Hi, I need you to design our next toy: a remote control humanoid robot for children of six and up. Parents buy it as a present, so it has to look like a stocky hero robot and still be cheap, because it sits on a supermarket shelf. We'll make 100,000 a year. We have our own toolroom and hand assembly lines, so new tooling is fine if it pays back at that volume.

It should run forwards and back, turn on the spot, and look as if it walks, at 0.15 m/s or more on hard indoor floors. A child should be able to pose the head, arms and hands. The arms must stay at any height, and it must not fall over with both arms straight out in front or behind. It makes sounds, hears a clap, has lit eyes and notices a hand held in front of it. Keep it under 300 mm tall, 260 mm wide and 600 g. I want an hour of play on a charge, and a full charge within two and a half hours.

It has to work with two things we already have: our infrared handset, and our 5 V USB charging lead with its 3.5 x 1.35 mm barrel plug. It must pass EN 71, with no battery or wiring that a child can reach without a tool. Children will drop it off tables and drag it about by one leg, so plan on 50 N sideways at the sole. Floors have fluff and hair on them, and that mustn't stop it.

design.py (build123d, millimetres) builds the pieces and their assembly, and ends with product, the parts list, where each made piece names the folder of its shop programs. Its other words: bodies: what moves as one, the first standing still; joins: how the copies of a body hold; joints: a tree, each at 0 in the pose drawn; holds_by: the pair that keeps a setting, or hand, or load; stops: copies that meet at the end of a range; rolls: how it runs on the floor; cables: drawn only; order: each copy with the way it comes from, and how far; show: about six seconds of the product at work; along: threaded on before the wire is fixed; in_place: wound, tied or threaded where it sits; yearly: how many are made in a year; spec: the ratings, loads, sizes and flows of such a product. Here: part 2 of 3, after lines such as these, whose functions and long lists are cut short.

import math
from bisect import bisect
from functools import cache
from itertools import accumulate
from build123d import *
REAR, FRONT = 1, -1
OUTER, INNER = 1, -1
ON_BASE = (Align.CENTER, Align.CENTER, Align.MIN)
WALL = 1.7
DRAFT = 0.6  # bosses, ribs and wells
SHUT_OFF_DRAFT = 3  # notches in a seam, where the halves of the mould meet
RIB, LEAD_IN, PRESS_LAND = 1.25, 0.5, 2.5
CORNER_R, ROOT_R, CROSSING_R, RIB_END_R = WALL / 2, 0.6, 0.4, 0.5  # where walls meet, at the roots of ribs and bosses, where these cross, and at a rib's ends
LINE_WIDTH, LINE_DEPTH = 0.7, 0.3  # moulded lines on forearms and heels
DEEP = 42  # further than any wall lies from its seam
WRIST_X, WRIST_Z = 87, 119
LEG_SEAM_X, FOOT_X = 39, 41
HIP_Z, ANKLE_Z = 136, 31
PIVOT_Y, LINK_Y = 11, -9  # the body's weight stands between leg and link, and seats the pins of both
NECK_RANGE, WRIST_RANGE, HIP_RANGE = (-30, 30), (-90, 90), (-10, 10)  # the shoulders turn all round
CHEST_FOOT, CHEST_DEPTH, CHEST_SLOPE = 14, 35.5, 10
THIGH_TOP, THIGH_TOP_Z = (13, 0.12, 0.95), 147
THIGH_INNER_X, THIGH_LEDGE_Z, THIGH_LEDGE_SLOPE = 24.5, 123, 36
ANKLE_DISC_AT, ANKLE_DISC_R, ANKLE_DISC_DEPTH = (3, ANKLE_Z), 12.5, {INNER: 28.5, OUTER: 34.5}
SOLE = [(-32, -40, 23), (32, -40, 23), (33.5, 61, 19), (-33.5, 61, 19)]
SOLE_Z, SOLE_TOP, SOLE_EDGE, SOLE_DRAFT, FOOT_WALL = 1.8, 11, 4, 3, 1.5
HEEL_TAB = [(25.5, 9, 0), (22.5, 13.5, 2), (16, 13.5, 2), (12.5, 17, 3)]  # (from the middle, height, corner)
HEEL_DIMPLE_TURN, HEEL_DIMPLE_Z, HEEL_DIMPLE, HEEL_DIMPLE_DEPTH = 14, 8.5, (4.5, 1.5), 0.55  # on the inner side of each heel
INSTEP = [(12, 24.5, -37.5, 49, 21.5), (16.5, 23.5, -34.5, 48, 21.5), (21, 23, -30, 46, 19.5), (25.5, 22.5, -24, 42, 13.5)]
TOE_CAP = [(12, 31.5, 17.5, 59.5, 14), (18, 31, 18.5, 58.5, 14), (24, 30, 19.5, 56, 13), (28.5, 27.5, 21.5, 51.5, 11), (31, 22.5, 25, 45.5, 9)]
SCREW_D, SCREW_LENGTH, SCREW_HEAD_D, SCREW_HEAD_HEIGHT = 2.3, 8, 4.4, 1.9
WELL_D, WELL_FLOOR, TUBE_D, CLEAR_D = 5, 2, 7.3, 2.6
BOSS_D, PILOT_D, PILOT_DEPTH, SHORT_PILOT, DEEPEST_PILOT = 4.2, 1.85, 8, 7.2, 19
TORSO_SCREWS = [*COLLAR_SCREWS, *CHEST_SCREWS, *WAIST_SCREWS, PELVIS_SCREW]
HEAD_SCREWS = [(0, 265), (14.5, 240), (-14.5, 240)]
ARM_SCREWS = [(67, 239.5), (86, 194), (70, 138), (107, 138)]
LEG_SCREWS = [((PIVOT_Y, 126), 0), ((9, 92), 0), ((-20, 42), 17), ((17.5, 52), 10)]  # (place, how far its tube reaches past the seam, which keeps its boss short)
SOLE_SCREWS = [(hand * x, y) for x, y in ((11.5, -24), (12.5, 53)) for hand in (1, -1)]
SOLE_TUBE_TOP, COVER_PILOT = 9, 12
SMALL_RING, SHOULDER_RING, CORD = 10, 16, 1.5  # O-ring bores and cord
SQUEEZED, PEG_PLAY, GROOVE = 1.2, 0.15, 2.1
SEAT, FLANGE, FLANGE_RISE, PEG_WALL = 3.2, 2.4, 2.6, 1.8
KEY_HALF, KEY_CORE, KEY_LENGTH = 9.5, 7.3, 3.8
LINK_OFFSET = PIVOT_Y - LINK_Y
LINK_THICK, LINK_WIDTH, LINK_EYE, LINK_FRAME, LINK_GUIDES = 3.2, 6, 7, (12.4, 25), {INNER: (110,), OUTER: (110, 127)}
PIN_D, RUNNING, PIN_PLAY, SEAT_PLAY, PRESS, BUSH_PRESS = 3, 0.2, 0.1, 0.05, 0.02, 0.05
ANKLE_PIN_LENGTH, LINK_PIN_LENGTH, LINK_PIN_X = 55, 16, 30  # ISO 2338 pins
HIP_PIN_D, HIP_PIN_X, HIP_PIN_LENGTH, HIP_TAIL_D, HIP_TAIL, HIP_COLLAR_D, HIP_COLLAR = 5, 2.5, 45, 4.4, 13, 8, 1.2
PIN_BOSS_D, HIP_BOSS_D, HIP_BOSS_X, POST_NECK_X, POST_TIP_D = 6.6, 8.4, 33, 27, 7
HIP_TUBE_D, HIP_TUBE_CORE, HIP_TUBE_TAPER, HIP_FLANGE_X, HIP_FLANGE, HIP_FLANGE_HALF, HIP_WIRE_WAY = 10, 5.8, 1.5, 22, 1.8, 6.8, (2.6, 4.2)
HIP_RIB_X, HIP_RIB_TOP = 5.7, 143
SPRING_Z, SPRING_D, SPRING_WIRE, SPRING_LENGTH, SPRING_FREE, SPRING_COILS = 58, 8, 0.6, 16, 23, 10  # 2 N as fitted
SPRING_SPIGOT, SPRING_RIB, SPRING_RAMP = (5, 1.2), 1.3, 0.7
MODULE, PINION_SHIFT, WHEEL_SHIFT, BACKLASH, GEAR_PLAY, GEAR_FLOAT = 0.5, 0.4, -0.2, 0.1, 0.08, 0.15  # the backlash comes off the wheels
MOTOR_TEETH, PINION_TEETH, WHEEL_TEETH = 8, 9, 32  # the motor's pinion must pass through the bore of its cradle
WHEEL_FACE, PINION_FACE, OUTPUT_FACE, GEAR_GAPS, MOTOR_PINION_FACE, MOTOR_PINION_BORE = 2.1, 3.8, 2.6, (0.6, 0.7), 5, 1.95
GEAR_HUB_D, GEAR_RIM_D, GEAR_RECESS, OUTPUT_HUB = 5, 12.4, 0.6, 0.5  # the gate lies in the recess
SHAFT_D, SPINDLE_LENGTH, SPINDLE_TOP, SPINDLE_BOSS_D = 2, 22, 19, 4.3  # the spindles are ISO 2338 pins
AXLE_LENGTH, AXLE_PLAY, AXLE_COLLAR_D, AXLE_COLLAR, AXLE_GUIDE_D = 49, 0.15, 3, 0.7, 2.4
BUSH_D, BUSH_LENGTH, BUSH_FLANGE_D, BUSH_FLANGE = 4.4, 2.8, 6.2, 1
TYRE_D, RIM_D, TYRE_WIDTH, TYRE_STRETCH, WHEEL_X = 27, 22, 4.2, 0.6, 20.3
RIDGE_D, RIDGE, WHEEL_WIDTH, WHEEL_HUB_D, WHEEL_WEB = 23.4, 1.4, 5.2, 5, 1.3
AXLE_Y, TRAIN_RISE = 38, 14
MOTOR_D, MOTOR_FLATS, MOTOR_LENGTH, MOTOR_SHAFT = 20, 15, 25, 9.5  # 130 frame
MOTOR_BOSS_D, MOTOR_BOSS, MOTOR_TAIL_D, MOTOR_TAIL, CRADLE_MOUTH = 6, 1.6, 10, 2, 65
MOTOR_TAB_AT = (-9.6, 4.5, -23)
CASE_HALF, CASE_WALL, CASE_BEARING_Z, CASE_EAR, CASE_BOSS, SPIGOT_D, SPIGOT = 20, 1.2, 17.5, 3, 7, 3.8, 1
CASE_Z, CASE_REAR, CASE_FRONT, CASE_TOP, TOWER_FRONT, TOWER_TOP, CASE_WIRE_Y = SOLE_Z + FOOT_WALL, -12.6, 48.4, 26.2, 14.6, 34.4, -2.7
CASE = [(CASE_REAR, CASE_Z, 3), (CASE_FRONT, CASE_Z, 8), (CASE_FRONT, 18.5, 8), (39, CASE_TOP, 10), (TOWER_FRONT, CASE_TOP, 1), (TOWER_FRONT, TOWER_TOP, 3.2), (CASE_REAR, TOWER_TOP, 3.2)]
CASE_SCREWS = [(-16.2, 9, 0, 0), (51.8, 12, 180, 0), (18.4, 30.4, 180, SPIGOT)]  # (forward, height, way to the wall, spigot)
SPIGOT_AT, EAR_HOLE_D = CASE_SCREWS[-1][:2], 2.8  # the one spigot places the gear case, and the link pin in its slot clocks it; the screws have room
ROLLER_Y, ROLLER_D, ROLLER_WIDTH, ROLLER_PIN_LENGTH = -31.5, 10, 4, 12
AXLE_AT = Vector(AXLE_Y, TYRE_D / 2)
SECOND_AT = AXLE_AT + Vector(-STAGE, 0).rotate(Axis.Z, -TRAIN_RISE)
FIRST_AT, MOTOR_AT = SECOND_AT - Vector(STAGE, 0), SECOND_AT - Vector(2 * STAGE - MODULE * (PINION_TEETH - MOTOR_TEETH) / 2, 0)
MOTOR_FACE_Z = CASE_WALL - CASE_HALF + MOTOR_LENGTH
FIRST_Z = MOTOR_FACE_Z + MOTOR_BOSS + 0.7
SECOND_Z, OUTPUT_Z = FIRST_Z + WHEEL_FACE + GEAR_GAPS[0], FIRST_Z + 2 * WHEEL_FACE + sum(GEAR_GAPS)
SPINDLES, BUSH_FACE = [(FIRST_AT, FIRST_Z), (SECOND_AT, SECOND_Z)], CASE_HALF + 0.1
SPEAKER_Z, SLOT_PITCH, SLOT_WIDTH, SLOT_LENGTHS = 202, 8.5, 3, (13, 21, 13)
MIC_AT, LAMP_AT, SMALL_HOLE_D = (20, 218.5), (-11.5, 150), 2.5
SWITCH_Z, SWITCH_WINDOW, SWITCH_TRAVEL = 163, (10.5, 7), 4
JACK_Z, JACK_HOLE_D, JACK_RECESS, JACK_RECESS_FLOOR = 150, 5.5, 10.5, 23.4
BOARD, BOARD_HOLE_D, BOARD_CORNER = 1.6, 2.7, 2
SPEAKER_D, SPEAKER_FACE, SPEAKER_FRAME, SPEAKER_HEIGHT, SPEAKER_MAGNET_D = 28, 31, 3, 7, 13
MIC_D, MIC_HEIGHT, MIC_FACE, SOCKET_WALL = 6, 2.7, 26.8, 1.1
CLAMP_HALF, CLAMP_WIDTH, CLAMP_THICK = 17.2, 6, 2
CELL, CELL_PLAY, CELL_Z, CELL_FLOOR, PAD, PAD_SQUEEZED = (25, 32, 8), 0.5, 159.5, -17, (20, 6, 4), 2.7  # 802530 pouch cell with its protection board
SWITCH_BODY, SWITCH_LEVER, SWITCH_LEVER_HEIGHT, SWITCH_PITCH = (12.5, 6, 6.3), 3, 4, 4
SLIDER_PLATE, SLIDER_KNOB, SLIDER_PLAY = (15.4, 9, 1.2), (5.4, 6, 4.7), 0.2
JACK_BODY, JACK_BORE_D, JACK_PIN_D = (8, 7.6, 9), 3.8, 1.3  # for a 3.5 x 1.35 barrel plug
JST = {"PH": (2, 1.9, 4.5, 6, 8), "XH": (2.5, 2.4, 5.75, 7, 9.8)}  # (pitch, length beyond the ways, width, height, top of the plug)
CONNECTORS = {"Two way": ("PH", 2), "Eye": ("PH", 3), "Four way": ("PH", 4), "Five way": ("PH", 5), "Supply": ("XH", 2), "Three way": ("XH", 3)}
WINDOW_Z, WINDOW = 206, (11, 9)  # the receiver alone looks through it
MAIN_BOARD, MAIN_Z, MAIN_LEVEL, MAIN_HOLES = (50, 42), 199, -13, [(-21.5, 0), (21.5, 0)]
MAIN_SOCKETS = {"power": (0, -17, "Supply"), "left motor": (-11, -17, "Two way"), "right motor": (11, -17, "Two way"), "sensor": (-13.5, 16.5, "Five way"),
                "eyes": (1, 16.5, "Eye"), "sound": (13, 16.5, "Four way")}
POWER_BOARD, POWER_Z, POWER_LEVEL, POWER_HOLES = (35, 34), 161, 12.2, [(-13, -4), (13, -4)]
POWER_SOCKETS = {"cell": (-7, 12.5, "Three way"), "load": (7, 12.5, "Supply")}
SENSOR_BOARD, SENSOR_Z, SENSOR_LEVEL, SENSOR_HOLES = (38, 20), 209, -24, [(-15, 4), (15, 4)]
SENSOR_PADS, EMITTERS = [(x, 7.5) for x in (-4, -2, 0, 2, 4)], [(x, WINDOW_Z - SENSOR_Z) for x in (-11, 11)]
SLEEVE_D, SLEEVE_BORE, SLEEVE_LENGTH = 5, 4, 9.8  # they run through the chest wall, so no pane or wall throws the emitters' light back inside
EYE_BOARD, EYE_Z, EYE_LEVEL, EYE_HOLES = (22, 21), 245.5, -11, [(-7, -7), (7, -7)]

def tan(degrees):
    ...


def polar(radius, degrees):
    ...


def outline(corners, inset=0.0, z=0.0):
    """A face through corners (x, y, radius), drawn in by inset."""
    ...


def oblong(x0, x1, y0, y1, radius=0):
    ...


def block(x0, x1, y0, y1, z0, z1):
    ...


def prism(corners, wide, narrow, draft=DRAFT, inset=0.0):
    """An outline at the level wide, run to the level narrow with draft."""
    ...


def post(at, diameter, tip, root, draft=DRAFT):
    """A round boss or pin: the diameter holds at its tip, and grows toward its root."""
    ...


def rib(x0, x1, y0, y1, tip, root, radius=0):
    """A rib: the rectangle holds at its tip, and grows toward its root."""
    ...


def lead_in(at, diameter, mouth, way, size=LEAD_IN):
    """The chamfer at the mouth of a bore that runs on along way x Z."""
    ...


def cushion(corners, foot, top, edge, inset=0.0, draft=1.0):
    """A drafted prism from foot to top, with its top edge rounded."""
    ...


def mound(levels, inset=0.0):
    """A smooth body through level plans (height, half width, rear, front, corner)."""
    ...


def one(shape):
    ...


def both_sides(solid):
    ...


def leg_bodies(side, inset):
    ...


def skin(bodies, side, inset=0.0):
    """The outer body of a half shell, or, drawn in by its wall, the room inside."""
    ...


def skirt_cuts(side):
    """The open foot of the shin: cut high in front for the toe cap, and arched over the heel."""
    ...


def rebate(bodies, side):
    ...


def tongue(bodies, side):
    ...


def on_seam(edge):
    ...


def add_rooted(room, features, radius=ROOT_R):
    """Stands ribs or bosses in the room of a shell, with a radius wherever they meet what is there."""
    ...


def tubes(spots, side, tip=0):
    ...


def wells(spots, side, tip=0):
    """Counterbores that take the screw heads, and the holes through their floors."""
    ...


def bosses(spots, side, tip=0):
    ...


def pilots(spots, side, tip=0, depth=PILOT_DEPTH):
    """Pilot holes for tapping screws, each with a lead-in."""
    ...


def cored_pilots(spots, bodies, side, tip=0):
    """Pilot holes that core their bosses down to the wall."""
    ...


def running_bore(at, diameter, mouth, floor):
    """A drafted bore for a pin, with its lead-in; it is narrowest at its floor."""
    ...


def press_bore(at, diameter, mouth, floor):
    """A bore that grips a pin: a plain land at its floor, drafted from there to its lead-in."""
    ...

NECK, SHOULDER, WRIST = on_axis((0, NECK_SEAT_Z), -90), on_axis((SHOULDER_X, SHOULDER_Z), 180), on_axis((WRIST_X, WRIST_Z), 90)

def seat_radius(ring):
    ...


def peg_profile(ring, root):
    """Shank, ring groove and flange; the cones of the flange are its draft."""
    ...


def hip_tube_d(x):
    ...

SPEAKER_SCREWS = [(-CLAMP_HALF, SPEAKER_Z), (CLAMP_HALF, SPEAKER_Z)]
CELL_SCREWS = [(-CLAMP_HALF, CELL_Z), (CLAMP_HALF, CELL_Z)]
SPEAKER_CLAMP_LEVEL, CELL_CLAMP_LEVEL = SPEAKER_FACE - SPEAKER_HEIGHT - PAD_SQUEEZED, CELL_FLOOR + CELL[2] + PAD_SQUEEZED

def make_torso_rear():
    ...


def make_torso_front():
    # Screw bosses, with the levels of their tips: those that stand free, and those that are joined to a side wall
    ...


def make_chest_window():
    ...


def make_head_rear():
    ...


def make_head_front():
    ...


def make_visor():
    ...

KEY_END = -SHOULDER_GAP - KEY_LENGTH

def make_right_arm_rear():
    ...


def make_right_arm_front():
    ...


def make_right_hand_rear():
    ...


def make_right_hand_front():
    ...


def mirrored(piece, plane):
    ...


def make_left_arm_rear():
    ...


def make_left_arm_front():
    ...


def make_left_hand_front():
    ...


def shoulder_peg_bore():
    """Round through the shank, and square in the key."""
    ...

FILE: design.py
def make_shoulder_peg():
    flange, back, shank = 1.5 * KEY_HALF, KEY_END - WALL, seat_radius(SHOULDER_RING) - PEG_PLAY
    with BuildPart() as spool:
        with BuildSketch():
            Polygon((back - 0.4, 0), (back + 0.1, flange), (KEY_END - 0.2, flange), (KEY_END, shank), *peg_profile(SHOULDER_RING, 0)[1:], align=None)
        revolve(axis=Axis.X)
        for side in (REAR, FRONT):
            add(prism(oblong(KEY_END - 0.9, -0.25, -KEY_HALF, KEY_HALF), 0, side * KEY_HALF, SHUT_OFF_DRAFT))
        add(shoulder_peg_bore(), mode=Mode.SUBTRACT)
    return spool.part


# ---------------------------------------------------------------- legs

LINK_LEVEL = FOOT_X - LEG_SEAM_X


def spring_cradle(side):
    """Half of the centring spring's pocket; a ramp on each end wall leads the spring in."""
    tip, half = LINK_LEVEL + side * (LINK_THICK / 2 + RUNNING), SPRING_LENGTH / 2
    tip = tip if side == OUTER else 0
    y0, y1 = LINK_Y - SPRING_D / 2 + 1, LINK_Y + SPRING_D / 2 - 1
    ramps = prism(oblong(y0 - 5, y1 + 5, SPRING_Z - half, SPRING_Z + half), tip - side * 0.1, tip + side * 1.5, 40, -SPRING_RAMP)
    ends = [one(rib(y0, y1, SPRING_Z + way * half, SPRING_Z + way * (half + SPRING_RIB), tip, side * DEEP, RIB_END_R).cut(ramps)) for way in (1, -1)]
    return ends, rib(LINK_Y - RIB / 2, LINK_Y + RIB / 2, SPRING_Z - half - 0.5, SPRING_Z + half + 0.5, LINK_LEVEL + side * (SPRING_D / 2 + 0.5), side * DEEP)


def link_guides(side):
    """Ribs that keep the link from buckling; those of the outer shell are forks."""
    tip, half = (0.6 if side == OUTER else 0), LINK_WIDTH / 2 + 0.3
    ribs = [rib(-30, LINK_Y + half + 2.2, z - RIB / 2, z + RIB / 2, tip, side * DEEP, RIB_END_R) for z in LINK_GUIDES[side]]
    floor = LINK_LEVEL + LINK_THICK / 2 + RUNNING
    fork = prism(oblong(LINK_Y - half, LINK_Y + half + 0.3, ANKLE_Z, HIP_Z), 0, floor, 10, -floor * tan(10))
    return [one(guide.cut(fork)) for guide in ribs] if side == OUTER else ribs


def leg_room(side):
    """The room in a leg shell, less the bosses of screws and pins, the link's guides, the spring's cradle, and the gusset that ties the hip boss to the top screw and the crown."""
    hip_tip, (spring_ends, spring_floor) = 0 if side == OUTER else HIP_BOSS_X - LEG_SEAM_X, spring_cradle(side)
    screw_posts = [part for at, reach in LEG_SCREWS for part in (bosses if side == OUTER else tubes)([at], side, reach)]
    with BuildPart() as room:
        add(skin(leg_bodies, side, WALL))
        if side == INNER:  # round the flat of the thigh
            fillet([edge for edge in room.edges() if (edge @ 0.5).Y > THIGH_LEDGE_Z - 12 and edge.bounding_box().max.Z < THIGH_INNER_X - LEG_SEAM_X + 2 * WALL and
                    (edge.geom_type != GeomType.LINE or (edge @ 0.5).Y > HIP_Z)], CORNER_R)
        add_rooted(room, [*spring_ends, *screw_posts])
        add_rooted(room, [spring_floor, *link_guides(side), post((PIVOT_Y, HIP_Z), HIP_BOSS_D, hip_tip, side * DEEP)], CROSSING_R)
        add([post((PIVOT_Y, ANKLE_Z), PIN_BOSS_D, LINK_LEVEL + side * (CASE_HALF + 0.3), side * DEEP),
             rib(PIVOT_Y - RIB / 2, PIVOT_Y + RIB / 2, LEG_SCREWS[0][0][1], THIGH_TOP_Z, hip_tip + side * 1.5, side * DEEP)], mode=Mode.SUBTRACT)
    return room.part


def pin_bores(side):
    """Each shell has a bearing on the ankle pin and one on the hip pin."""
    at, mouth = (PIVOT_Y, ANKLE_Z), LINK_LEVEL + side * (CASE_HALF + 0.3)
    ankle = running_bore(at, PIN_D + PIN_PLAY, mouth, LINK_LEVEL + side * (ANKLE_PIN_LENGTH / 2 + 0.2)).fuse(post(at, PIN_D - 0.8, side * (ANKLE_DISC_DEPTH[side] - WALL), mouth))
    ends = (LEG_SEAM_X, HIP_PIN_X + HIP_PIN_LENGTH + 0.5) if side == OUTER else (HIP_BOSS_X, THIGH_INNER_X - 0.1)
    return [one(ankle), running_bore((PIVOT_Y, HIP_Z), HIP_PIN_D + PIN_PLAY, *(x - LEG_SEAM_X for x in ends))]


def link_slot():
    """The link's post swings in this slot and stops at its ends; the motor wires pass beside it."""
    swing = HIP_RANGE[1] - math.degrees(RUNNING / LINK_OFFSET)
    with BuildSketch() as slot:
        with Locations((PIVOT_Y, HIP_Z)):
            SlotArc(Edge.make_circle(LINK_OFFSET, start_angle=180 - swing, end_angle=180 + swing), hip_tube_d(THIGH_INNER_X) + 2 * RUNNING)
        add(outline(oblong(LINK_Y, LINK_Y + LINK_OFFSET / 2 + 0.5, HIP_Z - HIP_WIRE_WAY[1], HIP_Z + HIP_WIRE_WAY[1], 1)))
    return slot.face()


@cache
def make_right_leg_inner():
    with BuildPart() as shell:
        add(skin(leg_bodies, INNER))
        add(leg_room(INNER), mode=Mode.SUBTRACT)
        add([post(at, TUBE_D, reach, 0) for at, reach in LEG_SCREWS if reach])
        add(rebate(leg_bodies, INNER), mode=Mode.SUBTRACT)
        for cut in skirt_cuts(INNER):
            add(cut, mode=Mode.SUBTRACT)
        add([well for at, reach in LEG_SCREWS for well in wells([at], INNER, reach)] + pin_bores(INNER), mode=Mode.SUBTRACT)
        extrude(link_slot(), DEEP, dir=(0, 0, INNER), mode=Mode.SUBTRACT)
    return shell.part


@cache
def make_right_leg_outer():
    with BuildPart() as shell:
        add(skin(leg_bodies, OUTER))
        add(leg_room(OUTER), mode=Mode.SUBTRACT)
        add(tongue(leg_bodies, OUTER))
        for cut in skirt_cuts(OUTER):
            add(cut, mode=Mode.SUBTRACT)
        add([hole for at, reach in LEG_SCREWS for hole in cored_pilots([at], leg_bodies, OUTER, reach)] + pin_bores(OUTER), mode=Mode.SUBTRACT)
    return shell.part


def make_left_leg_inner():
    return mirrored(make_right_leg_inner(), Plane.XY)


def make_left_leg_outer():
    return mirrored(make_right_leg_outer(), Plane.XY)


HIP_END_X, POST_END_X, POST_CORE_X = THIGH_INNER_X - RUNNING, FOOT_X - LINK_THICK / 2 - RUNNING, LINK_PIN_X - WALL
HIP_STEP_X, HIP_COLLAR_X = HIP_PIN_X + HIP_TAIL, HIP_BOSS_X + RUNNING


def make_hip_block():
    """A tube that grips the hip pin, and a post that grips the link's pin. Z runs outward from the robot's middle, where the two blocks meet."""
    back, middle, hip_at, post_at = HIP_FLANGE_X - HIP_FLANGE, (PIVOT_Y + LINK_Y) / 2, (PIVOT_Y, 0), (LINK_Y, 0)
    with BuildPart() as hip:
        with BuildSketch(Plane.XY.offset(back)):
            with Locations((middle, 0)):
                SlotCenterToCenter(LINK_OFFSET, HIP_TUBE_D + 0.6)
                RectangleRounded(LINK_OFFSET, 2 * HIP_FLANGE_HALF, 2)
                with GridLocations(0, 2 * HIP_FLANGE_HALF + WALL + 0.2, 1, 2):  # the wires are laid into one of these notches
                    RectangleRounded(HIP_WIRE_WAY[0], 2 * HIP_FLANGE_HALF, 0.6, mode=Mode.SUBTRACT)
        extrude(amount=HIP_FLANGE, taper=1.5)
        add(prism(oblong(LINK_Y, PIVOT_Y, -WALL / 2, WALL / 2), back, HIP_RIB_X - 2))
        for at, end in ((hip_at, HIP_END_X), (post_at, POST_NECK_X)):
            add([post(at, hip_tube_d(0.1), 0.1, back, HIP_TUBE_TAPER), post(at, hip_tube_d(end), end, HIP_FLANGE_X)])
        add(Solid.make_cone(hip_tube_d(POST_NECK_X) / 2, POST_TIP_D / 2, POST_END_X - POST_NECK_X, Plane((*post_at, POST_NECK_X))))
        add([press_bore(hip_at, HIP_PIN_D - BUSH_PRESS, HIP_END_X, HIP_STEP_X), post(hip_at, HIP_TAIL_D - BUSH_PRESS, HIP_PIN_X, HIP_STEP_X)], mode=Mode.SUBTRACT)
        add([post(post_at, HIP_TUBE_CORE, 0, POST_CORE_X, -DRAFT), press_bore(post_at, PIN_D - BUSH_PRESS, POST_END_X, LINK_PIN_X)], mode=Mode.SUBTRACT)
    return hip.part


def hip_pin_profile():
    """(radius, along): the knurled tail, which stops on the floor of its bore, the journal, and the collar that keeps the leg on."""
    tail, journal, collar, at = HIP_TAIL_D / 2, HIP_PIN_D / 2, HIP_COLLAR_D / 2, HIP_COLLAR_X - HIP_PIN_X
    return [(0, 0), (tail - LEAD_IN, 0), (tail, LEAD_IN), (tail, HIP_TAIL), (journal, HIP_TAIL), (journal, at), (collar, at), (collar, at + HIP_COLLAR),
            (journal, at + HIP_COLLAR), (journal, HIP_PIN_LENGTH - LEAD_IN), (journal - LEAD_IN, HIP_PIN_LENGTH), (0, HIP_PIN_LENGTH)]


def make_hip_pin():
    # The knurl on its tail stands out to 4.7 and bites into the hip block along the whole drafted bore
    with BuildPart() as pin:
        with BuildSketch(Plane.XZ):
            Polygon(*hip_pin_profile(), align=None)
        revolve(axis=Axis.Z)
    return pin.part


def make_leg_link():
    """Y runs up from the lower eye."""
    length, window = HIP_Z - ANKLE_Z, SPRING_Z - ANKLE_Z
    with BuildPart() as link:
        with BuildSketch(Plane.XY.offset(-LINK_THICK / 2)):
            with Locations((0, length / 2)):
                Rectangle(LINK_WIDTH, length)
            with Locations((0, window)):
                RectangleRounded(*LINK_FRAME, 4)
                Rectangle(SPRING_D + 0.4, SPRING_LENGTH, mode=Mode.SUBTRACT)
                with PolarLocations((SPRING_LENGTH - SPRING_SPIGOT[1]) / 2, 2, 90):  # spigots that keep the spring in the window
                    Trapezoid(*SPRING_SPIGOT, 60, rotation=90)
            with Locations((0, 0), (0, length)):
                Circle(LINK_EYE / 2)
                Circle((PIN_D + PIN_PLAY) / 2, mode=Mode.SUBTRACT)
        extrude(amount=LINK_THICK)
        add([lead_in((0, height), PIN_D + PIN_PLAY, way * LINK_THICK / 2, -way, 0.3) for height in (0, length) for way in (1, -1)], mode=Mode.SUBTRACT)
    return link.part


def make_centring_spring():
    with BuildPart() as spring:
        with BuildSketch():
            Circle(SPRING_D / 2)
            Circle(SPRING_D / 2 - SPRING_WIRE, mode=Mode.SUBTRACT)
        extrude(amount=SPRING_LENGTH)
    return spring.part


# ---------------------------------------------------------------- feet

COVER_TOP = SOLE_TOP + FOOT_WALL
ROLLER_Z = ROLLER_D / 2


def heel_tab(play):
    """The sole's wall, carried up behind the heel."""
    profile = outline(HEEL_TAB + [(-x, z, corner) for x, z, corner in HEEL_TAB[::-1]], -play)
    wall = prism(SOLE, SOLE_TOP - play, SOLE_TOP + 12, 1, -5 * play).cut(prism(SOLE, SOLE_TOP + 12, SOLE_TOP - 1, 1, FOOT_WALL + play - 12 * tan(1)))
    return one(wall & Solid.extrude(Plane.XZ.offset(10) * profile, (0, -40, 0)))


def sole_room():
    return cushion(SOLE, SOLE_TOP, SOLE_Z, SOLE_EDGE, FOOT_WALL, SOLE_DRAFT)


def heel_line(points):
    """The moulded line up the middle of the heel, through points (forward, height) of its surface."""
    floor = [Vector(-LINE_WIDTH / 2, y + LINE_DEPTH, z) for y, z in points]
    a, b, out = floor[0], floor[-1], Vector(0, -4, 0)
    return Solid.extrude(Face(Wire([Edge.make_spline(floor), *Wire.make_polygon([b, b + out, a + out, a], close=False).edges()])), (LINE_WIDTH, 0, 0))


def heel_dimple():
    """The oval hollow on the inner side of the right heel."""
    x, y, corner = SOLE[0]
    floor = corner - HEEL_DIMPLE_DEPTH - (SOLE_TOP - HEEL_DIMPLE_Z) * tan(SOLE_DRAFT)
    oval = Face(Wire(Edge.make_ellipse(*HEEL_DIMPLE)))
    hollow = Solid.make_loft([oval.outer_wire(), Pos(Z=1.5) * Wire(Edge.make_ellipse(*(size + 0.8 for size in HEEL_DIMPLE)))])
    return Pos(x + corner, y + corner, HEEL_DIMPLE_Z) * Rot(Z=-HEEL_DIMPLE_TURN) * Plane.XZ.offset(floor).location * hollow


@cache
def make_right_sole():
    slot = SHAFT_D / 2 + 0.05
    with BuildPart() as sole:
        add(cushion(SOLE, SOLE_TOP, SOLE_Z, SOLE_EDGE, 0, SOLE_DRAFT))
        with BuildPart(mode=Mode.SUBTRACT):
            add(sole_room())
            add(tubes(SOLE_SCREWS, -1, SOLE_TUBE_TOP), mode=Mode.SUBTRACT)
            with BuildPart(mode=Mode.SUBTRACT):  # fence round the gear case, and bearings of the roller's pin
                for y in (-6, 18):
                    add(both_sides(rib(CASE_HALF + 0.1, 40, y - RIB / 2, y + RIB / 2, CASE_Z + 4.5, 0)))
                add(both_sides(rib(14, 14 + RIB, CASE_REAR - 5, CASE_REAR - 0.1, CASE_Z + 6, 0)))
                add(both_sides(rib(18, 18 + RIB, CASE_FRONT + 0.1, 70, SOLE_TUBE_TOP, 0)))
                add(both_sides(rib(ROLLER_WIDTH / 2 + 0.4, ROLLER_WIDTH / 2 + 0.4 + RIB, ROLLER_Y - 3.5, ROLLER_Y + 3.5, ROLLER_Z + 2, 0)))
                add(both_sides(rib(ROLLER_PIN_LENGTH / 2 + 0.2, ROLLER_PIN_LENGTH / 2 + 0.2 + RIB, ROLLER_Y - 2, ROLLER_Y + 2, ROLLER_Z + 2, 0)))
                add(block(-ROLLER_PIN_LENGTH / 2, ROLLER_PIN_LENGTH / 2, ROLLER_Y - slot, ROLLER_Y + slot, ROLLER_Z - SHAFT_D / 2, SOLE_TOP), mode=Mode.SUBTRACT)
        add(heel_tab(0))
        add([heel_line([(SOLE[0][1] + 0.1, z) for z in (SOLE_Z, HEEL_TAB[-1][1] + 1)]), heel_dimple()], mode=Mode.SUBTRACT)
        add(wells(SOLE_SCREWS, -1, SOLE_TUBE_TOP), mode=Mode.SUBTRACT)
        with BuildSketch():
            with Locations((0, ROLLER_Y)):
                Rectangle(ROLLER_WIDTH + 0.6, ROLLER_D + 0.8)
            with Locations(*((hand * (WHEEL_X + WHEEL_WIDTH / 2), AXLE_Y) for hand in (1, -1))):
                RectangleRounded(WHEEL_WIDTH + 1.2, 20, 1)
        extrude(amount=ROLLER_Z + 1, mode=Mode.SUBTRACT)
    return sole.part


def make_left_sole():
    return mirrored(make_right_sole(), Plane.YZ)


@cache
def cover_body(inset):
    """The flange, instep and toe cap; drawn in, the room under them."""
    humps = [mound(levels, inset) for levels in (INSTEP, TOE_CAP)]
    if inset:
        return one(humps[0].fuse(humps[1]))
    plate, body = block(-50, 50, -70, 70, SOLE_TOP, COVER_TOP), humps[0].fuse(humps[1])
    whole = one(plate.fuse(body))
    rim = prism(SOLE, SOLE_TOP, COVER_TOP + FOOT_WALL, 6).fuse(prism(SOLE, COVER_TOP + FOOT_WALL, DEEP, 0, 2 * FOOT_WALL * tan(6)))
    return one(whole.fillet(FOOT_WALL / 2, new_edges(plate, body, combined=whole)) & rim)


def cover_opening():
    """It passes over the link and round the tower of the gear case."""
    return prism(oblong(-CASE_HALF - 0.3, CASE_HALF + 0.3, LINK_Y - LINK_FRAME[0] / 2 - 0.2, 22.8), SOLE_TOP, DEEP, SHUT_OFF_DRAFT, -1)


def make_foot_cover():
    room, rear_ear = cover_body(FOOT_WALL), CASE_SCREWS[0]
    with BuildPart() as cover:
        add(cover_body(0))
        add(room, mode=Mode.SUBTRACT)
        with BuildPart():  # bosses, and ribs that hold down gear case and roller pin
            add(bosses(SOLE_SCREWS, 1, SOLE_TUBE_TOP))
            add(rib(-RIB / 2, RIB / 2, 27, 35, CASE_TOP, DEEP, RIB_END_R))
            add(rib(0.8, 0.8 + RIB, rear_ear[0] - 4, rear_ear[0] + 1, rear_ear[1] + BOSS_D / 2 + 0.5, DEEP, RIB_END_R))
            add(both_sides(rib(ROLLER_PIN_LENGTH / 2 - 0.6 - RIB, ROLLER_PIN_LENGTH / 2 - 0.6, ROLLER_Y - 1.8, ROLLER_Y + 4, ROLLER_Z + SHAFT_D / 2, DEEP, RIB_END_R)))
            add(one(cover_body(FOOT_WALL / 2).fuse(block(-20, 20, -36, 57, 0, SOLE_TOP + 0.5))), mode=Mode.INTERSECT)
        fillet(cover.edges(Select.NEW), ROOT_R)
        with BuildSketch(Plane.XY.offset(SOLE_TOP)):  # locating lips
            add(outline(SOLE, FOOT_WALL + 0.2))
            add(outline(SOLE, FOOT_WALL + 0.2 + RIB), mode=Mode.SUBTRACT)
            with Locations((0, -5)):
                Rectangle(80, 44, mode=Mode.INTERSECT)
        extrude(amount=1.5, dir=(0, 0, -1))
        add([cover_opening(), heel_tab(0.15), heel_line([(rear + 0.1, z + 0.7 * (z == INSTEP[0][0]) + 0.2 * (z == INSTEP[-1][0])) for z, _, rear, _, _ in INSTEP])], mode=Mode.SUBTRACT)
        add(pilots(SOLE_SCREWS, 1, SOLE_TUBE_TOP, COVER_PILOT), mode=Mode.SUBTRACT)
    return cover.part


def make_heel_roller():
    with BuildPart() as roller:
        Cylinder(ROLLER_D / 2, ROLLER_WIDTH)
        fillet(roller.edges().filter_by(GeomType.CIRCLE), 1.2)
        Cylinder((SHAFT_D + RUNNING) / 2, ROLLER_WIDTH, mode=Mode.SUBTRACT)
        for way in (1, -1):  # cored from both faces
            with BuildSketch(Plane((0, 0, way * ROLLER_WIDTH / 2), z_dir=(0, 0, way))):
                Circle(ROLLER_D / 2 - 1.5)
                Circle(SHAFT_D / 2 + 1.2, mode=Mode.SUBTRACT)
            extrude(amount=-1.2, mode=Mode.SUBTRACT)
    return roller.part


# ---------------------------------------------------------------- gear case and drive

def case_body(side, inset=0.0):
    return cushion(CASE, 0, side * CASE_HALF, 1.5 * CASE_WALL, inset, DRAFT)


def spindle_boss_tip(level, side):
    """The bosses of both cases are the thrust faces of their gear."""
    return level + WHEEL_FACE + PINION_FACE + GEAR_FLOAT if side > 0 else level - GEAR_FLOAT


def bush_recess(side, wider=0.0):
    return post(AXLE_AT, BUSH_FLANGE_D + 1 + wider, side * (BUSH_FACE - BUSH_FLANGE - wider / 2), side * DEEP, 0)


def spindle_bosses(side):
    return [post(at, SPINDLE_BOSS_D, spindle_boss_tip(level, side), side * (CASE_HALF - CASE_WALL / 2)) for at, level in SPINDLES]


def spindle_boss_cores(wider=0.0):
    """They hollow the motor case's tall bosses from outside."""
    return [post(at, SHAFT_D + 0.2 + wider, SPINDLE_TOP - SPINDLE_LENGTH - CASE_WALL + wider / 2, -DEEP) for at, _ in SPINDLES]


def axle_guide_bore(wider=0.0):
    """It keeps the axle upright while the case is closed, and clears it afterwards."""
    return post(AXLE_AT, AXLE_GUIDE_D + wider, -LEAD_IN - 0.05 * bool(wider) if wider else 0, -DEEP)


def bush_boss(side):
    return post(AXLE_AT, BUSH_FLANGE_D + 3, side * (CASE_BEARING_Z - 1.4 * (side < 0)), side * DEEP)


def tower_bosses(side):
    """For the ankle pin and the link pin; they fill the corners of the tower, and meet its walls squarely."""
    radius = PIN_D / 2 + 1.4
    return [rib(PIVOT_Y - radius, TOWER_FRONT + 4, ANKLE_Z - radius, TOWER_TOP + 4, 0, side * DEEP, radius),
            rib(CASE_REAR - 4, LINK_Y + radius, ANKLE_Z - radius, TOWER_TOP + 4, side * (LINK_THICK / 2 + RUNNING), side * DEEP, radius)]


def link_pin_slot(mouth, floor):
    """It is close up and down, where the link bears, and long fore and aft, toward the spigot."""
    high, long = (PIN_D + SEAT_PLAY) / 2, PIN_D / 2 + RUNNING
    slot = prism(oblong(LINK_Y - long, LINK_Y + long, ANKLE_Z - high, ANKLE_Z + high, high - 0.1), mouth - 0.05, floor, inset=(mouth - floor) * tan(DRAFT))
    return one(slot.fuse(lead_in((LINK_Y, ANKLE_Z), 2 * long, mouth, 1, 0.3)))


def case_bores(side):
    """The gear case alone sets the gear centres: it holds the spindles' tips closely, beside the gears. Their feet stand in the motor case with room, and are trapped there."""
    link_at, link_mouth, ankle_at = (LINK_Y, ANKLE_Z), side * (LINK_THICK / 2 + RUNNING), (PIVOT_Y, ANKLE_Z)
    if side > 0:
        pins = [*(one(post(at, SHAFT_D + SEAT_PLAY, SPINDLE_TOP + 0.15, 0, 0).fuse(lead_in(at, SHAFT_D + SEAT_PLAY, spindle_boss_tip(level, side), side, 0.3))) for at, level in SPINDLES),
                link_pin_slot(link_mouth, LINK_PIN_LENGTH / 2 + 0.2)]
    else:
        pins = [*(running_bore(at, SHAFT_D + RUNNING, spindle_boss_tip(level, side), SPINDLE_TOP - SPINDLE_LENGTH) for at, level in SPINDLES),
                press_bore(link_at, PIN_D - BUSH_PRESS, link_mouth, -LINK_PIN_LENGTH / 2), *spindle_boss_cores()]
    return [*pins, bush_recess(side), post(AXLE_AT, BUSH_D - BUSH_PRESS, side * (BUSH_FACE - BUSH_LENGTH - RUNNING), side * DEEP, 0), link_boss_core(side),
            post(ankle_at, PIN_D + SEAT_PLAY, side * (CASE_HALF + 0.1), -side), lead_in(ankle_at, PIN_D + SEAT_PLAY, side * CASE_HALF, -side, 0.3)]


def link_boss_core(side, wider=0.0):
    return post((LINK_Y, ANKLE_Z), PIN_D + wider, side * (LINK_PIN_LENGTH / 2 + 1.5 - wider / 2), side * DEEP)


def case_slot(side):
    """The link and the motor wires leave the case through this slot."""
    return prism(oblong(CASE_REAR - 6, CASE_WIRE_Y + 2.4, ANKLE_Z - LINK_EYE / 2 - 0.6, TOWER_TOP + 6), -side, side * (LINK_THICK / 2 + RUNNING), 3)


def case_ears(side):
    ears = []
    for y, z, way, spigot in CASE_SCREWS:
        half, height = BOSS_D / 2 + 0.4, CASE_EAR if side > 0 else WELL_FLOOR + spigot
        ears.append(Pos(y, z) * Rot(Z=way) * prism([(-half, -half, half - 0.1), (7, -half, 0), (7, half, 0), (-half, half, half - 0.1)], 0, side * height))
    return ears

def make_motor_case():
    side, flats, radius = -1, MOTOR_FLATS / 2 + 0.1, MOTOR_D / 2 + 0.1
    y, z = MOTOR_AT.X, MOTOR_AT.Y
    with BuildPart() as case:
        add([case_body(side), *case_ears(side)])
        with BuildPart(mode=Mode.SUBTRACT) as room:
            add(case_body(side, CASE_WALL))
            add_rooted(room, [bush_boss(side), *spindle_bosses(side)], CASE_WALL / 2)
            add_rooted(room, post(AXLE_AT, AXLE_GUIDE_D + 2.6, 0, side * DEEP), CASE_WALL / 2)
            add_rooted(room, tower_bosses(side) + [rib(at.X - RIB / 2, at.X + RIB / 2, 0, at.Y, 0, side * DEEP) for at in (FIRST_AT, SECOND_AT, AXLE_AT)], CROSSING_R)
            cradle = [(y - flats - 3.5, y - flats - 0.15, z - RIB / 2, z + RIB / 2), (y + flats + 0.15, y + flats + 3.5, z + 5, z + 5 + RIB), (y - RIB / 2, y + RIB / 2, 0, z - radius - 0.15)]
            add([rib(*corners, 0, side * DEEP) for corners in cradle], mode=Mode.SUBTRACT)
            fillet([edge for edge in room.edges(Select.NEW) if edge.length > 2 * RIB and not on_seam(edge)], CROSSING_R)  # the ribs' ends stay square, for the motor
            lugs = [(y + flats + 0.15, FIRST_AT.X, z - 5 - RIB, z - 5), (y + 1.5, y + 1.5 + RIB, z + radius, z + radius + 3)]
            add([rib(*corners, 0, side * DEEP) for corners in lugs], mode=Mode.SUBTRACT)
        add([post(at, SPINDLE_BOSS_D, spindle_boss_tip(level, side), 0) for at, level in SPINDLES])
        add(block(SECOND_AT.X - 4, SECOND_AT.X + 0.2, SECOND_AT.Y - 4, SECOND_AT.Y + 4, FIRST_Z - 0.6, SECOND_Z), mode=Mode.SUBTRACT)  # the first wheel passes the second boss here
        add(case_bores(side) + [case_slot(side), post(MOTOR_AT, MOTOR_TAIL_D + 0.1, 0, side * DEEP, 0)], mode=Mode.SUBTRACT)
        add([axle_guide_bore(), lead_in(AXLE_AT, AXLE_GUIDE_D, 0, side)], mode=Mode.SUBTRACT)
        with Locations(*(spot[:2] for spot in CASE_SCREWS)):
            Hole(EAR_HOLE_D / 2, WELL_FLOOR + SPIGOT)
        with Locations(SPIGOT_AT):
            Hole((SPIGOT_D + 0.1) / 2, SPIGOT)
    return case.part


def motor_cradle():
    """It holds the motor's front boss, and is open toward the first gear."""
    tip = MOTOR_FACE_Z + 0.15
    mouth = [(0, 0, 0), *((6, way * 6 * tan(CRADLE_MOUTH), 0) for way in (1, -1))]
    ring = post((0, 0), MOTOR_BOSS_D + 0.1 + 2 * CASE_WALL, tip, CASE_HALF).cut(post((0, 0), MOTOR_BOSS_D + 0.1, tip, CASE_HALF + 1, -DRAFT))
    return Pos(MOTOR_AT) * one(ring.cut(prism(mouth, tip - 1, CASE_HALF + 1), lead_in((0, 0), MOTOR_BOSS_D + 0.1, tip, 1, 0.4)))


def make_gear_case():
    side = 1
    with BuildPart() as case:
        add([case_body(side), *case_ears(side)])
        add([post(spot[:2], BOSS_D, CASE_BOSS, 1) for spot in CASE_SCREWS] + [post(SPIGOT_AT, SPIGOT_D - 0.1, -SPIGOT, 0, 3)])
        with BuildPart(mode=Mode.SUBTRACT) as room:
            add(case_body(side, CASE_WALL))
            add_rooted(room, [bush_boss(side), *spindle_bosses(side), motor_cradle()], CASE_WALL / 2)
            add_rooted(room, tower_bosses(side), CROSSING_R)
        add(case_bores(side) + [case_slot(side)], mode=Mode.SUBTRACT)
        add([hole for y, z, _, spigot in CASE_SCREWS for hole in pilots([(y, z)], side, -spigot, spigot + CASE_BOSS + 0.5)], mode=Mode.SUBTRACT)
    return case.part


def gear_face(teeth, shift):
    """Involute teeth of 20 degrees; the first points along X."""
    pitch, pressure = MODULE * teeth / 2, math.radians(20)
    base, root, tip = pitch * math.cos(pressure), pitch - MODULE * (1.25 - shift), pitch + MODULE * (1 + shift - 0.1 * (shift > 0))
    thickness = MODULE * (math.pi / 2 + 2 * shift * math.tan(pressure)) - BACKLASH * (shift < 0)

    def half_angle(radius):
        roll = math.acos(min(base / radius, 1))
        return math.degrees(thickness / (2 * pitch) + math.tan(pressure) - pressure - math.tan(roll) + roll)

    edges, step = [], 360 / teeth
    for tooth in range(teeth):
        rising, falling = ([polar(r, tooth * step + way * half_angle(r)) for r in (root, base, (base + tip) / 2, tip)] for way in (-1, 1))
        edges += [Edge.make_line(*rising[:2]), Edge.make_three_point_arc(*rising[1:]), Edge.make_line(rising[3], falling[3]),
                  Edge.make_three_point_arc(*falling[:0:-1]), Edge.make_line(*falling[1::-1]), Edge.make_line(falling[0], polar(root, (tooth + 1) * step - half_angle(root)))]
    return Face(Wire(edges))


def bore_for_shaft(length, bore=SHAFT_D - PRESS):
    """The bore of a gear or wheel, with its lead-in."""
    return [Solid.make_cylinder(bore / 2, length), Solid.make_cone(bore / 2 + 0.3, bore / 2, 0.3)]


def gear_recess():
    """The web between hub and rim is sunk on the back of a wheel, so that the gate's stub stays under the face."""
    with BuildPart() as recess:
        with BuildSketch():
            Circle(GEAR_RIM_D / 2)
            Circle(GEAR_HUB_D / 2, mode=Mode.SUBTRACT)
        extrude(amount=GEAR_RECESS)
    return recess.part


def make_compound_gear():
    with BuildPart() as gear:
        extrude(gear_face(WHEEL_TEETH, WHEEL_SHIFT), WHEEL_FACE)
        extrude(gear_face(PINION_TEETH, PINION_SHIFT), WHEEL_FACE + PINION_FACE)
        add(gear_recess(), mode=Mode.SUBTRACT)
        add(bore_for_shaft(WHEEL_FACE + PINION_FACE, SHAFT_D + GEAR_PLAY), mode=Mode.SUBTRACT)
    return gear.part


def make_axle_gear():
    """It is pressed home on the axle's collar; its hub faces the bush."""
    with BuildPart() as gear:
        extrude(gear_face(WHEEL_TEETH, WHEEL_SHIFT), OUTPUT_FACE)
        Cylinder(BUSH_D / 2, OUTPUT_FACE + OUTPUT_HUB, align=ON_BASE)
        Cylinder((AXLE_COLLAR_D + RUNNING) / 2, AXLE_COLLAR, align=ON_BASE, mode=Mode.SUBTRACT)
        add(gear_recess(), mode=Mode.SUBTRACT)
        add([Pos(Z=AXLE_COLLAR) * cut for cut in bore_for_shaft(OUTPUT_FACE + OUTPUT_HUB)], mode=Mode.SUBTRACT)
    return gear.part


def make_motor_pinion():
    with BuildPart() as gear:
        extrude(gear_face(MOTOR_TEETH, PINION_SHIFT), MOTOR_PINION_FACE)
        add(bore_for_shaft(MOTOR_PINION_FACE, MOTOR_PINION_BORE), mode=Mode.SUBTRACT)
    return gear.part


def make_axle_bush():
    with BuildPart() as bush:
        with BuildSketch():
            Circle(BUSH_FLANGE_D / 2)
        extrude(amount=BUSH_FLANGE)
        with BuildSketch():
            Circle(BUSH_D / 2)
        extrude(amount=BUSH_LENGTH)
        chamfer(bush.edges().sort_by(Axis.Z)[-1], 0.3)
        with Locations((0, 0, BUSH_LENGTH)):
            Hole((SHAFT_D + AXLE_PLAY) / 2)
        add(lead_in((0, 0), SHAFT_D + AXLE_PLAY, BUSH_LENGTH, -1, 0.3), mode=Mode.SUBTRACT)
    return bush.part


def rim(width, less=0.0):
    """The wheel's rim, drafted both ways from the ridge that keeps the tyre on; it lies about z = 0."""
    radius, ridge = (RIM_D - less) / 2, (RIDGE_D - less) / 2
    half = [(0, width / 2), (radius - width / 2 * tan(DRAFT), width / 2), (radius, RIDGE / 2 + 0.2), (ridge, RIDGE / 2 - 0.1)]
    return Solid.revolve(Plane.XZ * Face(Wire.make_polygon(half + [(r, -z) for r, z in half[::-1]])), 360, Axis.Z)


def wheel_pocket(wider=0.0):
    return post((0, 0), RIM_D - 2 * WHEEL_WEB - 0.3 + 2 * wider, WHEEL_WEB - wider, WHEEL_WIDTH, 1)


def make_wheel():
    with BuildPart() as wheel:
        with Locations((0, 0, WHEEL_WIDTH / 2)):
            add(rim(WHEEL_WIDTH))
        fillet(wheel.faces().sort_by(Axis.Z)[0].edges(), (WHEEL_WIDTH - TYRE_WIDTH) / 2)
        with BuildPart(mode=Mode.SUBTRACT) as pocket:
            add(wheel_pocket())
            add(post((0, 0), WHEEL_HUB_D, WHEEL_WIDTH, 0, 1), mode=Mode.SUBTRACT)
            fillet(pocket.faces().sort_by(Axis.Z)[0].edges(), WHEEL_WEB / 2)
            add_rooted(pocket, [Rot(Z=60 * k + 30) * rib(-RIM_D / 2, RIM_D / 2, -0.55, 0.55, WHEEL_WIDTH - 1, 0) for k in range(3)], 0.5)
        add(bore_for_shaft(AXLE_LENGTH / 2 - WHEEL_X), mode=Mode.SUBTRACT)  # blind: the axle's end stops on its floor
    return wheel.part


def make_tyre():
    # Drawn as moulded; stretched on its wheel it is 0.4 larger across
    with BuildPart() as tyre:
        Cylinder(TYRE_D / 2, TYRE_WIDTH)
        fillet(tyre.edges().filter_by(GeomType.CIRCLE), 0.8)
        add(rim(WHEEL_WIDTH, TYRE_STRETCH), mode=Mode.SUBTRACT)
    return tyre.part


def dowel(diameter, length):
    with BuildPart() as pin:
        Cylinder(diameter / 2, length, align=(Align.CENTER, Align.CENTER, Align.MIN))
        chamfer(pin.edges().filter_by(GeomType.CIRCLE), diameter / 10)
    return pin.part


def axle_profile():
    """(radius, along): a pointed shaft with a collar for its gear."""
    radius, point, at = SHAFT_D / 2, SHAFT_D / 10, AXLE_LENGTH / 2 + OUTPUT_Z
    return [(0, 0), (radius - point, 0), (radius, point), (radius, at), (AXLE_COLLAR_D / 2, at), (AXLE_COLLAR_D / 2, at + AXLE_COLLAR), (radius, at + AXLE_COLLAR),
            (radius, AXLE_LENGTH - point), (radius - point, AXLE_LENGTH), (0, AXLE_LENGTH)]


def make_axle():
    # Its three knurls stand out to 2.12 and bite into gear and wheels
    with BuildPart() as axle:
        with BuildSketch(Plane.XZ):
            Polygon(*axle_profile(), align=None)
        revolve(axis=Axis.Z)
    return axle.part


# ---------------------------------------------------------------- small pieces of the torso

def make_clamp_bar():
    with BuildPart() as bar:
        with BuildSketch():
            SlotCenterToCenter(2 * CLAMP_HALF, CLAMP_WIDTH)
            with GridLocations(2 * CLAMP_HALF, 0, 2, 1):
                Circle(CLEAR_D / 2, mode=Mode.SUBTRACT)
        extrude(amount=CLAMP_THICK)
    return bar.part


def make_foam_pad():
    with BuildPart() as pad:
        with BuildSketch():
            Rectangle(*PAD[:2])
        extrude(amount=PAD[2])
    return pad.part


def make_switch_slider():
    length, width, height = SLIDER_KNOB
    with BuildPart() as slider:
        with BuildSketch():
            RectangleRounded(*SLIDER_PLATE[:2], 1)
        extrude(amount=SLIDER_PLATE[2])
        add(cushion(oblong(-length / 2, length / 2, -width / 2, width / 2, 0.9), SLIDER_PLATE[2], SLIDER_PLATE[2] + height, 0.6))
        with BuildSketch():
            Rectangle(SWITCH_LEVER + SLIDER_PLAY, SWITCH_LEVER + SLIDER_PLAY)
        extrude(amount=SWITCH_LEVER_HEIGHT - SLIDER_PLAY, mode=Mode.SUBTRACT)
    return slider.part


def bare_board(size, holes):
    with BuildPart() as board:
        with BuildSketch():
            RectangleRounded(*size, BOARD_CORNER)
            with Locations(*holes):
                Circle(BOARD_HOLE_D / 2, mode=Mode.SUBTRACT)
        extrude(amount=BOARD)
    return board.part


def make_main_board():
    return bare_board(MAIN_BOARD, MAIN_HOLES)


def make_power_board():
    return bare_board(POWER_BOARD, POWER_HOLES)


def make_sensor_board():
    return bare_board(SENSOR_BOARD, SENSOR_HOLES)


def make_eye_board():
    return bare_board(EYE_BOARD, EYE_HOLES)


# ---------------------------------------------------------------- bought parts

def make_screw():
    radius, head, top = SCREW_D / 2, SCREW_HEAD_D / 2, SCREW_HEAD_HEIGHT
    with BuildPart() as screw:
        with BuildSketch(Plane.XZ):
            Polygon((0, -SCREW_LENGTH), (0.23, -SCREW_LENGTH), (radius, 0.8 * SCREW_D - SCREW_LENGTH), (radius, 0), (head, 0), (head, 1.1), (1.45, top), (0, top), align=None)
        revolve(axis=Axis.Z)
        with BuildSketch(Plane.XY.offset(top)):
            Rectangle(2.4, 0.55)
            Rectangle(0.55, 2.4)
        extrude(amount=-1, mode=Mode.SUBTRACT)
    return screw.part


def make_ring(bore):
    with BuildPart() as ring:
        Torus((bore + CORD) / 2, CORD / 2)
    return ring.part


def make_motor():
    """The can, with its end cap and two solder tabs; the shaft points along Z from the front face."""
    # The capacitor across the tabs is not drawn
    with BuildPart() as motor:
        with BuildSketch():
            Circle(MOTOR_D / 2)
            Rectangle(MOTOR_FLATS, MOTOR_D, mode=Mode.INTERSECT)
        extrude(amount=-MOTOR_LENGTH)
        add([post((0, 0), MOTOR_BOSS_D, MOTOR_BOSS, 0, 0), post((0, 0), MOTOR_TAIL_D, -MOTOR_LENGTH - MOTOR_TAIL, -MOTOR_LENGTH, 0)])
        x, y, z = MOTOR_TAB_AT
        add([block(x, -MOTOR_FLATS / 2, way * y - 0.8, way * y + 0.8, z - 0.2, z + 0.2) for way in (1, -1)])
        add(post((0, 0), SHAFT_D + 0.06, MOTOR_BOSS, -MOTOR_LENGTH, 0), mode=Mode.SUBTRACT)
    return motor.part


def make_motor_shaft():
    with BuildPart() as shaft:
        add(post((0, 0), SHAFT_D, MOTOR_SHAFT, 0.1 - MOTOR_LENGTH, 0))
    return shaft.part


def make_speaker():
    """Its face lies on z = 0, its magnet above."""
    radius, magnet = SPEAKER_D / 2, SPEAKER_MAGNET_D / 2
    with BuildPart() as speaker:
        with BuildSketch(Plane.XZ):
            Polygon((0, 1.6), (4, 1.6), (radius - 1.5, 0.5), (radius - 1.5, 0), (radius, 0), (radius, SPEAKER_FRAME), (magnet, SPEAKER_FRAME + 1), (magnet, SPEAKER_HEIGHT), (0, SPEAKER_HEIGHT), align=None)
        revolve(axis=Axis.Z)
    return speaker.part


def make_microphone():
    with BuildPart() as capsule:
        Cylinder(MIC_D / 2, MIC_HEIGHT, align=ON_BASE)
    return capsule.part


def make_light_sleeve():
    with BuildPart() as sleeve:
        Cylinder(SLEEVE_D / 2, SLEEVE_LENGTH, align=ON_BASE)
        Cylinder(SLEEVE_BORE / 2, SLEEVE_LENGTH, align=ON_BASE, mode=Mode.SUBTRACT)
    return sleeve.part


def make_cell():
    with BuildPart() as cell:
        Box(*CELL, align=ON_BASE)
        fillet(cell.edges().filter_by(Axis.Y), 1.5)
    return cell.part


def make_switch():
    # The solder legs of switch and jack are not drawn
    with BuildPart() as switch:
        Box(*SWITCH_BODY, align=ON_BASE)
        with Locations((0, 0, SWITCH_BODY[2] - 3)):
            Box(SWITCH_LEVER + SWITCH_TRAVEL, SWITCH_LEVER + 0.1, 3, align=ON_BASE, mode=Mode.SUBTRACT)
    return switch.part


def make_switch_lever():
    with BuildPart() as lever:
        Box(SWITCH_LEVER, SWITCH_LEVER, 3 + SWITCH_LEVER_HEIGHT, align=ON_BASE)
    return lever.part


def make_jack():
    with BuildPart() as jack:
        Box(*JACK_BODY, align=ON_BASE)
        with BuildSketch(Plane.XY.offset(JACK_BODY[2])):
            Circle(JACK_BORE_D / 2)
            Circle(JACK_PIN_D / 2, mode=Mode.SUBTRACT)
        extrude(amount=1.5 - JACK_BODY[2], mode=Mode.SUBTRACT)
    return jack.part


def make_socket(series, ways):
    # Its pins and detents are not drawn
    pitch, beyond, width, height, _ = JST[series]
    length = pitch * ways + beyond
    with BuildPart() as socket:
        Box(length, width, height, align=ON_BASE)
        with Locations((0, 0, 1.5)):
            Box(length - 1.1, width - 1.1, height, align=ON_BASE, mode=Mode.SUBTRACT)
        with Locations((0, -width / 2, 1.5)):  # keyway
            Box(1.2, 2, height, align=ON_BASE, mode=Mode.SUBTRACT)
    return socket.part


def make_plug(series, ways):
    pitch, beyond, width, _, top = JST[series]
    length = pitch * ways + beyond
    with BuildPart() as plug:
        add(block(0.55 - length / 2, length / 2 - 0.55, 0.55 - PRESS - width / 2, width / 2 - 0.55 + PRESS, 1.5, top))
        add(block(-0.5, 0.5, -width / 2, 0, 2, top))
        add(block(-length / 2, length / 2, -width / 2, width / 2, top - 1, top))
    return plug.part


# ---------------------------------------------------------------- places

HANDS = (1, -1)  # right, left
BACK, OVER = Plane.XZ.location, Rot(Y=180)
SWITCH_OFF_X = -SWITCH_TRAVEL / 2
MAIN_PLACE = BACK * Pos(0, MAIN_Z, MAIN_LEVEL)
POWER_PLACE = BACK * Pos(0, POWER_Z, POWER_LEVEL) * OVER
SENSOR_PLACE = BACK * Pos(0, SENSOR_Z, SENSOR_LEVEL) * OVER
EYE_PLACE = BACK * Pos(0, EYE_Z, EYE_LEVEL) * OVER
SOCKETS = {name: (place * Pos(x, y, BOARD), kind) for place, table in ((MAIN_PLACE, MAIN_SOCKETS), (POWER_PLACE, POWER_SOCKETS)) for name, (x, y, kind) in table.items()}


def side_on(x):
    return Plane.YZ.offset(x).location


def in_feet(place):
    return [side_on(hand * FOOT_X) * place for hand in HANDS]


def sockets_of(connector):
    return [place for place, kind in SOCKETS.values() if kind == connector]


def meshed(turn, teeth, at, other_teeth, other_at):
    """The turn of a gear that meshes with one at a given turn."""
    line = math.degrees(math.atan2((other_at - at).Y, (other_at - at).X))
    return line + 180 + (line - turn) * teeth / other_teeth + 180 / other_teeth


SECOND_TURN = meshed(0, WHEEL_TEETH, AXLE_AT, PINION_TEETH, SECOND_AT)
FIRST_TURN = meshed(SECOND_TURN, WHEEL_TEETH, SECOND_AT, PINION_TEETH, FIRST_AT)
MOTOR_TURN = meshed(FIRST_TURN, WHEEL_TEETH, FIRST_AT, MOTOR_TEETH, MOTOR_AT)
WHEEL_PLACES = [place * turn * Pos(Z=WHEEL_X) for place in in_feet(Pos(AXLE_AT)) for turn in (Pos(), OVER)]
SHOULDER_PLACES = [BACK * turn * SHOULDER for turn in (Pos(), OVER)]
IN_GROOVE = Pos(SEAT / 2) * Rot(Y=90)

if __name__ == "__main__":
    screw, small_ring, shoulder_ring, shoulder_peg = make_screw(), make_ring(SMALL_RING), make_ring(SHOULDER_RING), make_shoulder_peg()
    hip_block, hip_pin, link, spring, pad, sleeve = make_hip_block(), make_hip_pin(), make_leg_link(), make_centring_spring(), make_foam_pad(), make_light_sleeve()
    cover, roller, motor_case, gear_case = make_foot_cover(), make_heel_roller(), make_motor_case(), make_gear_case()
    motor, motor_shaft, pinion, gear, axle_gear = make_motor(), make_motor_shaft(), make_motor_pinion(), make_compound_gear(), make_axle_gear()
    axle, bush, wheel, tyre, clamp_bar = make_axle(), make_axle_bush(), make_wheel(), make_tyre(), make_clamp_bar()
    spindle, roller_pin, ankle_pin, link_pin = dowel(SHAFT_D, SPINDLE_LENGTH), dowel(SHAFT_D, ROLLER_PIN_LENGTH), dowel(PIN_D, ANKLE_PIN_LENGTH), dowel(PIN_D, LINK_PIN_LENGTH)
    socket, plug = ({kind: make(*size) for kind, size in CONNECTORS.items()} for make in (make_socket, make_plug))
    outward = {1: Pos(), -1: OVER}
    assembly = Compound(children=[
        BACK * make_torso_front(),  # Torso front-1
        BACK * make_torso_rear(),  # Torso rear-1
        *[BACK * Pos(*at, WELL_FLOOR) * screw for at in TORSO_SCREWS],  # Torso screw
        BACK * Pos(0, WINDOW_Z, WALL - CHEST_DEPTH) * OVER * make_chest_window(),  # Chest window-1
        SENSOR_PLACE * make_sensor_board(),  # Sensor board-1
        *[SENSOR_PLACE * Pos(*at, BOARD) * sleeve for at in EMITTERS],  # Light sleeve
        *[SENSOR_PLACE * Pos(*at) * OVER * screw for at in SENSOR_HOLES],  # Sensor board screw
        MAIN_PLACE * make_main_board(),  # Main board-1
        *[MAIN_PLACE * Pos(*at, BOARD) * screw for at in MAIN_HOLES],  # Main board screw
        POWER_PLACE * make_power_board(),  # Power board-1
        *[POWER_PLACE * Pos(*at, BOARD) * screw for at in POWER_HOLES],  # Power board screw
        *[place * socket["Two way"] for place in sockets_of("Two way")],  # Two way socket
        *[place * socket["Three way"] for place in sockets_of("Three way")],  # Three way socket
        *[place * socket["Four way"] for place in sockets_of("Four way")],  # Four way socket
        *[place * socket["Five way"] for place in sockets_of("Five way")],  # Five way socket
        *[place * socket["Eye"] for place in sockets_of("Eye")],  # Eye socket
        *[place * socket["Supply"] for place in sockets_of("Supply")],  # Supply socket
        *[place * plug["Two way"] for place in sockets_of("Two way")],  # Two way plug
        *[place * plug["Three way"] for place in sockets_of("Three way")],  # Three way plug
        *[place * plug["Four way"] for place in sockets_of("Four way")],  # Four way plug
        *[place * plug["Five way"] for place in sockets_of("Five way")],  # Five way plug
        *[place * plug["Eye"] for place in sockets_of("Eye")],  # Eye plug
        *[place * plug["Supply"] for place in sockets_of("Supply")],  # Supply plug
        BACK * Pos(0, SWITCH_Z, POWER_LEVEL) * make_switch(),  # Power switch-1
        BACK * Pos(SWITCH_OFF_X, SWITCH_Z, POWER_LEVEL + SWITCH_BODY[2] - 3) * make_switch_lever(),  # Switch lever-1
        BACK * Pos(SWITCH_OFF_X, SWITCH_Z, POWER_LEVEL + SWITCH_BODY[2] + SLIDER_PLAY) * make_switch_slider(),  # Switch slider-1
        BACK * Pos(0, JACK_Z, POWER_LEVEL) * make_jack(),  # Charging jack-1
        BACK * Pos(0, SPEAKER_Z, SPEAKER_FACE) * OVER * make_speaker(),  # Speaker-1
        BACK * Pos(*MIC_AT, MIC_FACE - MIC_HEIGHT) * make_microphone(),  # Microphone-1
        BACK * Pos(0, CELL_Z, CELL_FLOOR) * make_cell(),  # Cell-1
        BACK * Pos(0, SPEAKER_Z, SPEAKER_FACE - SPEAKER_HEIGHT) * OVER * pad,  # Foam pad-1
        BACK * Pos(0, CELL_Z, CELL_FLOOR + CELL[2]) * pad,  # Foam pad-2
        BACK * Pos(0, SPEAKER_Z, SPEAKER_CLAMP_LEVEL - CLAMP_THICK) * clamp_bar,  # Clamp bar-1
        BACK * Pos(0, CELL_Z, CELL_CLAMP_LEVEL) * clamp_bar,  # Clamp bar-2
        *[BACK * Pos(*at, SPEAKER_CLAMP_LEVEL - CLAMP_THICK) * OVER * screw for at in SPEAKER_SCREWS],  # Speaker screw
        *[BACK * Pos(*at, CELL_CLAMP_LEVEL + CLAMP_THICK) * screw for at in CELL_SCREWS],  # Cell screw
        BACK * make_head_front(),  # Head front-1
        BACK * make_head_rear(),  # Head rear-1
        BACK * make_visor(),  # Visor-1
        EYE_PLACE * make_eye_board(),  # Eye board-1
        *[EYE_PLACE * Pos(*at) * OVER * screw for at in EYE_HOLES],  # Eye board screw
        *[BACK * Pos(*at, WELL_FLOOR) * screw for at in HEAD_SCREWS],  # Head screw
        BACK * NECK * IN_GROOVE * small_ring,  # Neck ring-1
        BACK * make_right_arm_front(),  # Right arm front-1
        BACK * make_right_arm_rear(),  # Right arm rear-1
        BACK * make_left_arm_front(),  # Left arm front-1
        BACK * make_left_arm_rear(),  # Left arm rear-1
        *[BACK * Pos(hand * x, z, WELL_FLOOR) * screw for hand in HANDS for x, z in ARM_SCREWS],  # Arm screw
        *[place * shoulder_peg for place in SHOULDER_PLACES],  # Shoulder peg
        *[place * IN_GROOVE * shoulder_ring for place in SHOULDER_PLACES],  # Shoulder ring
        BACK * Pos(WRIST_X) * make_right_hand_front(),  # Right hand front-1
        BACK * Pos(WRIST_X) * make_right_hand_rear(),  # Right hand rear-1
        BACK * Pos(-WRIST_X) * make_left_hand_front(),  # Left hand front-1
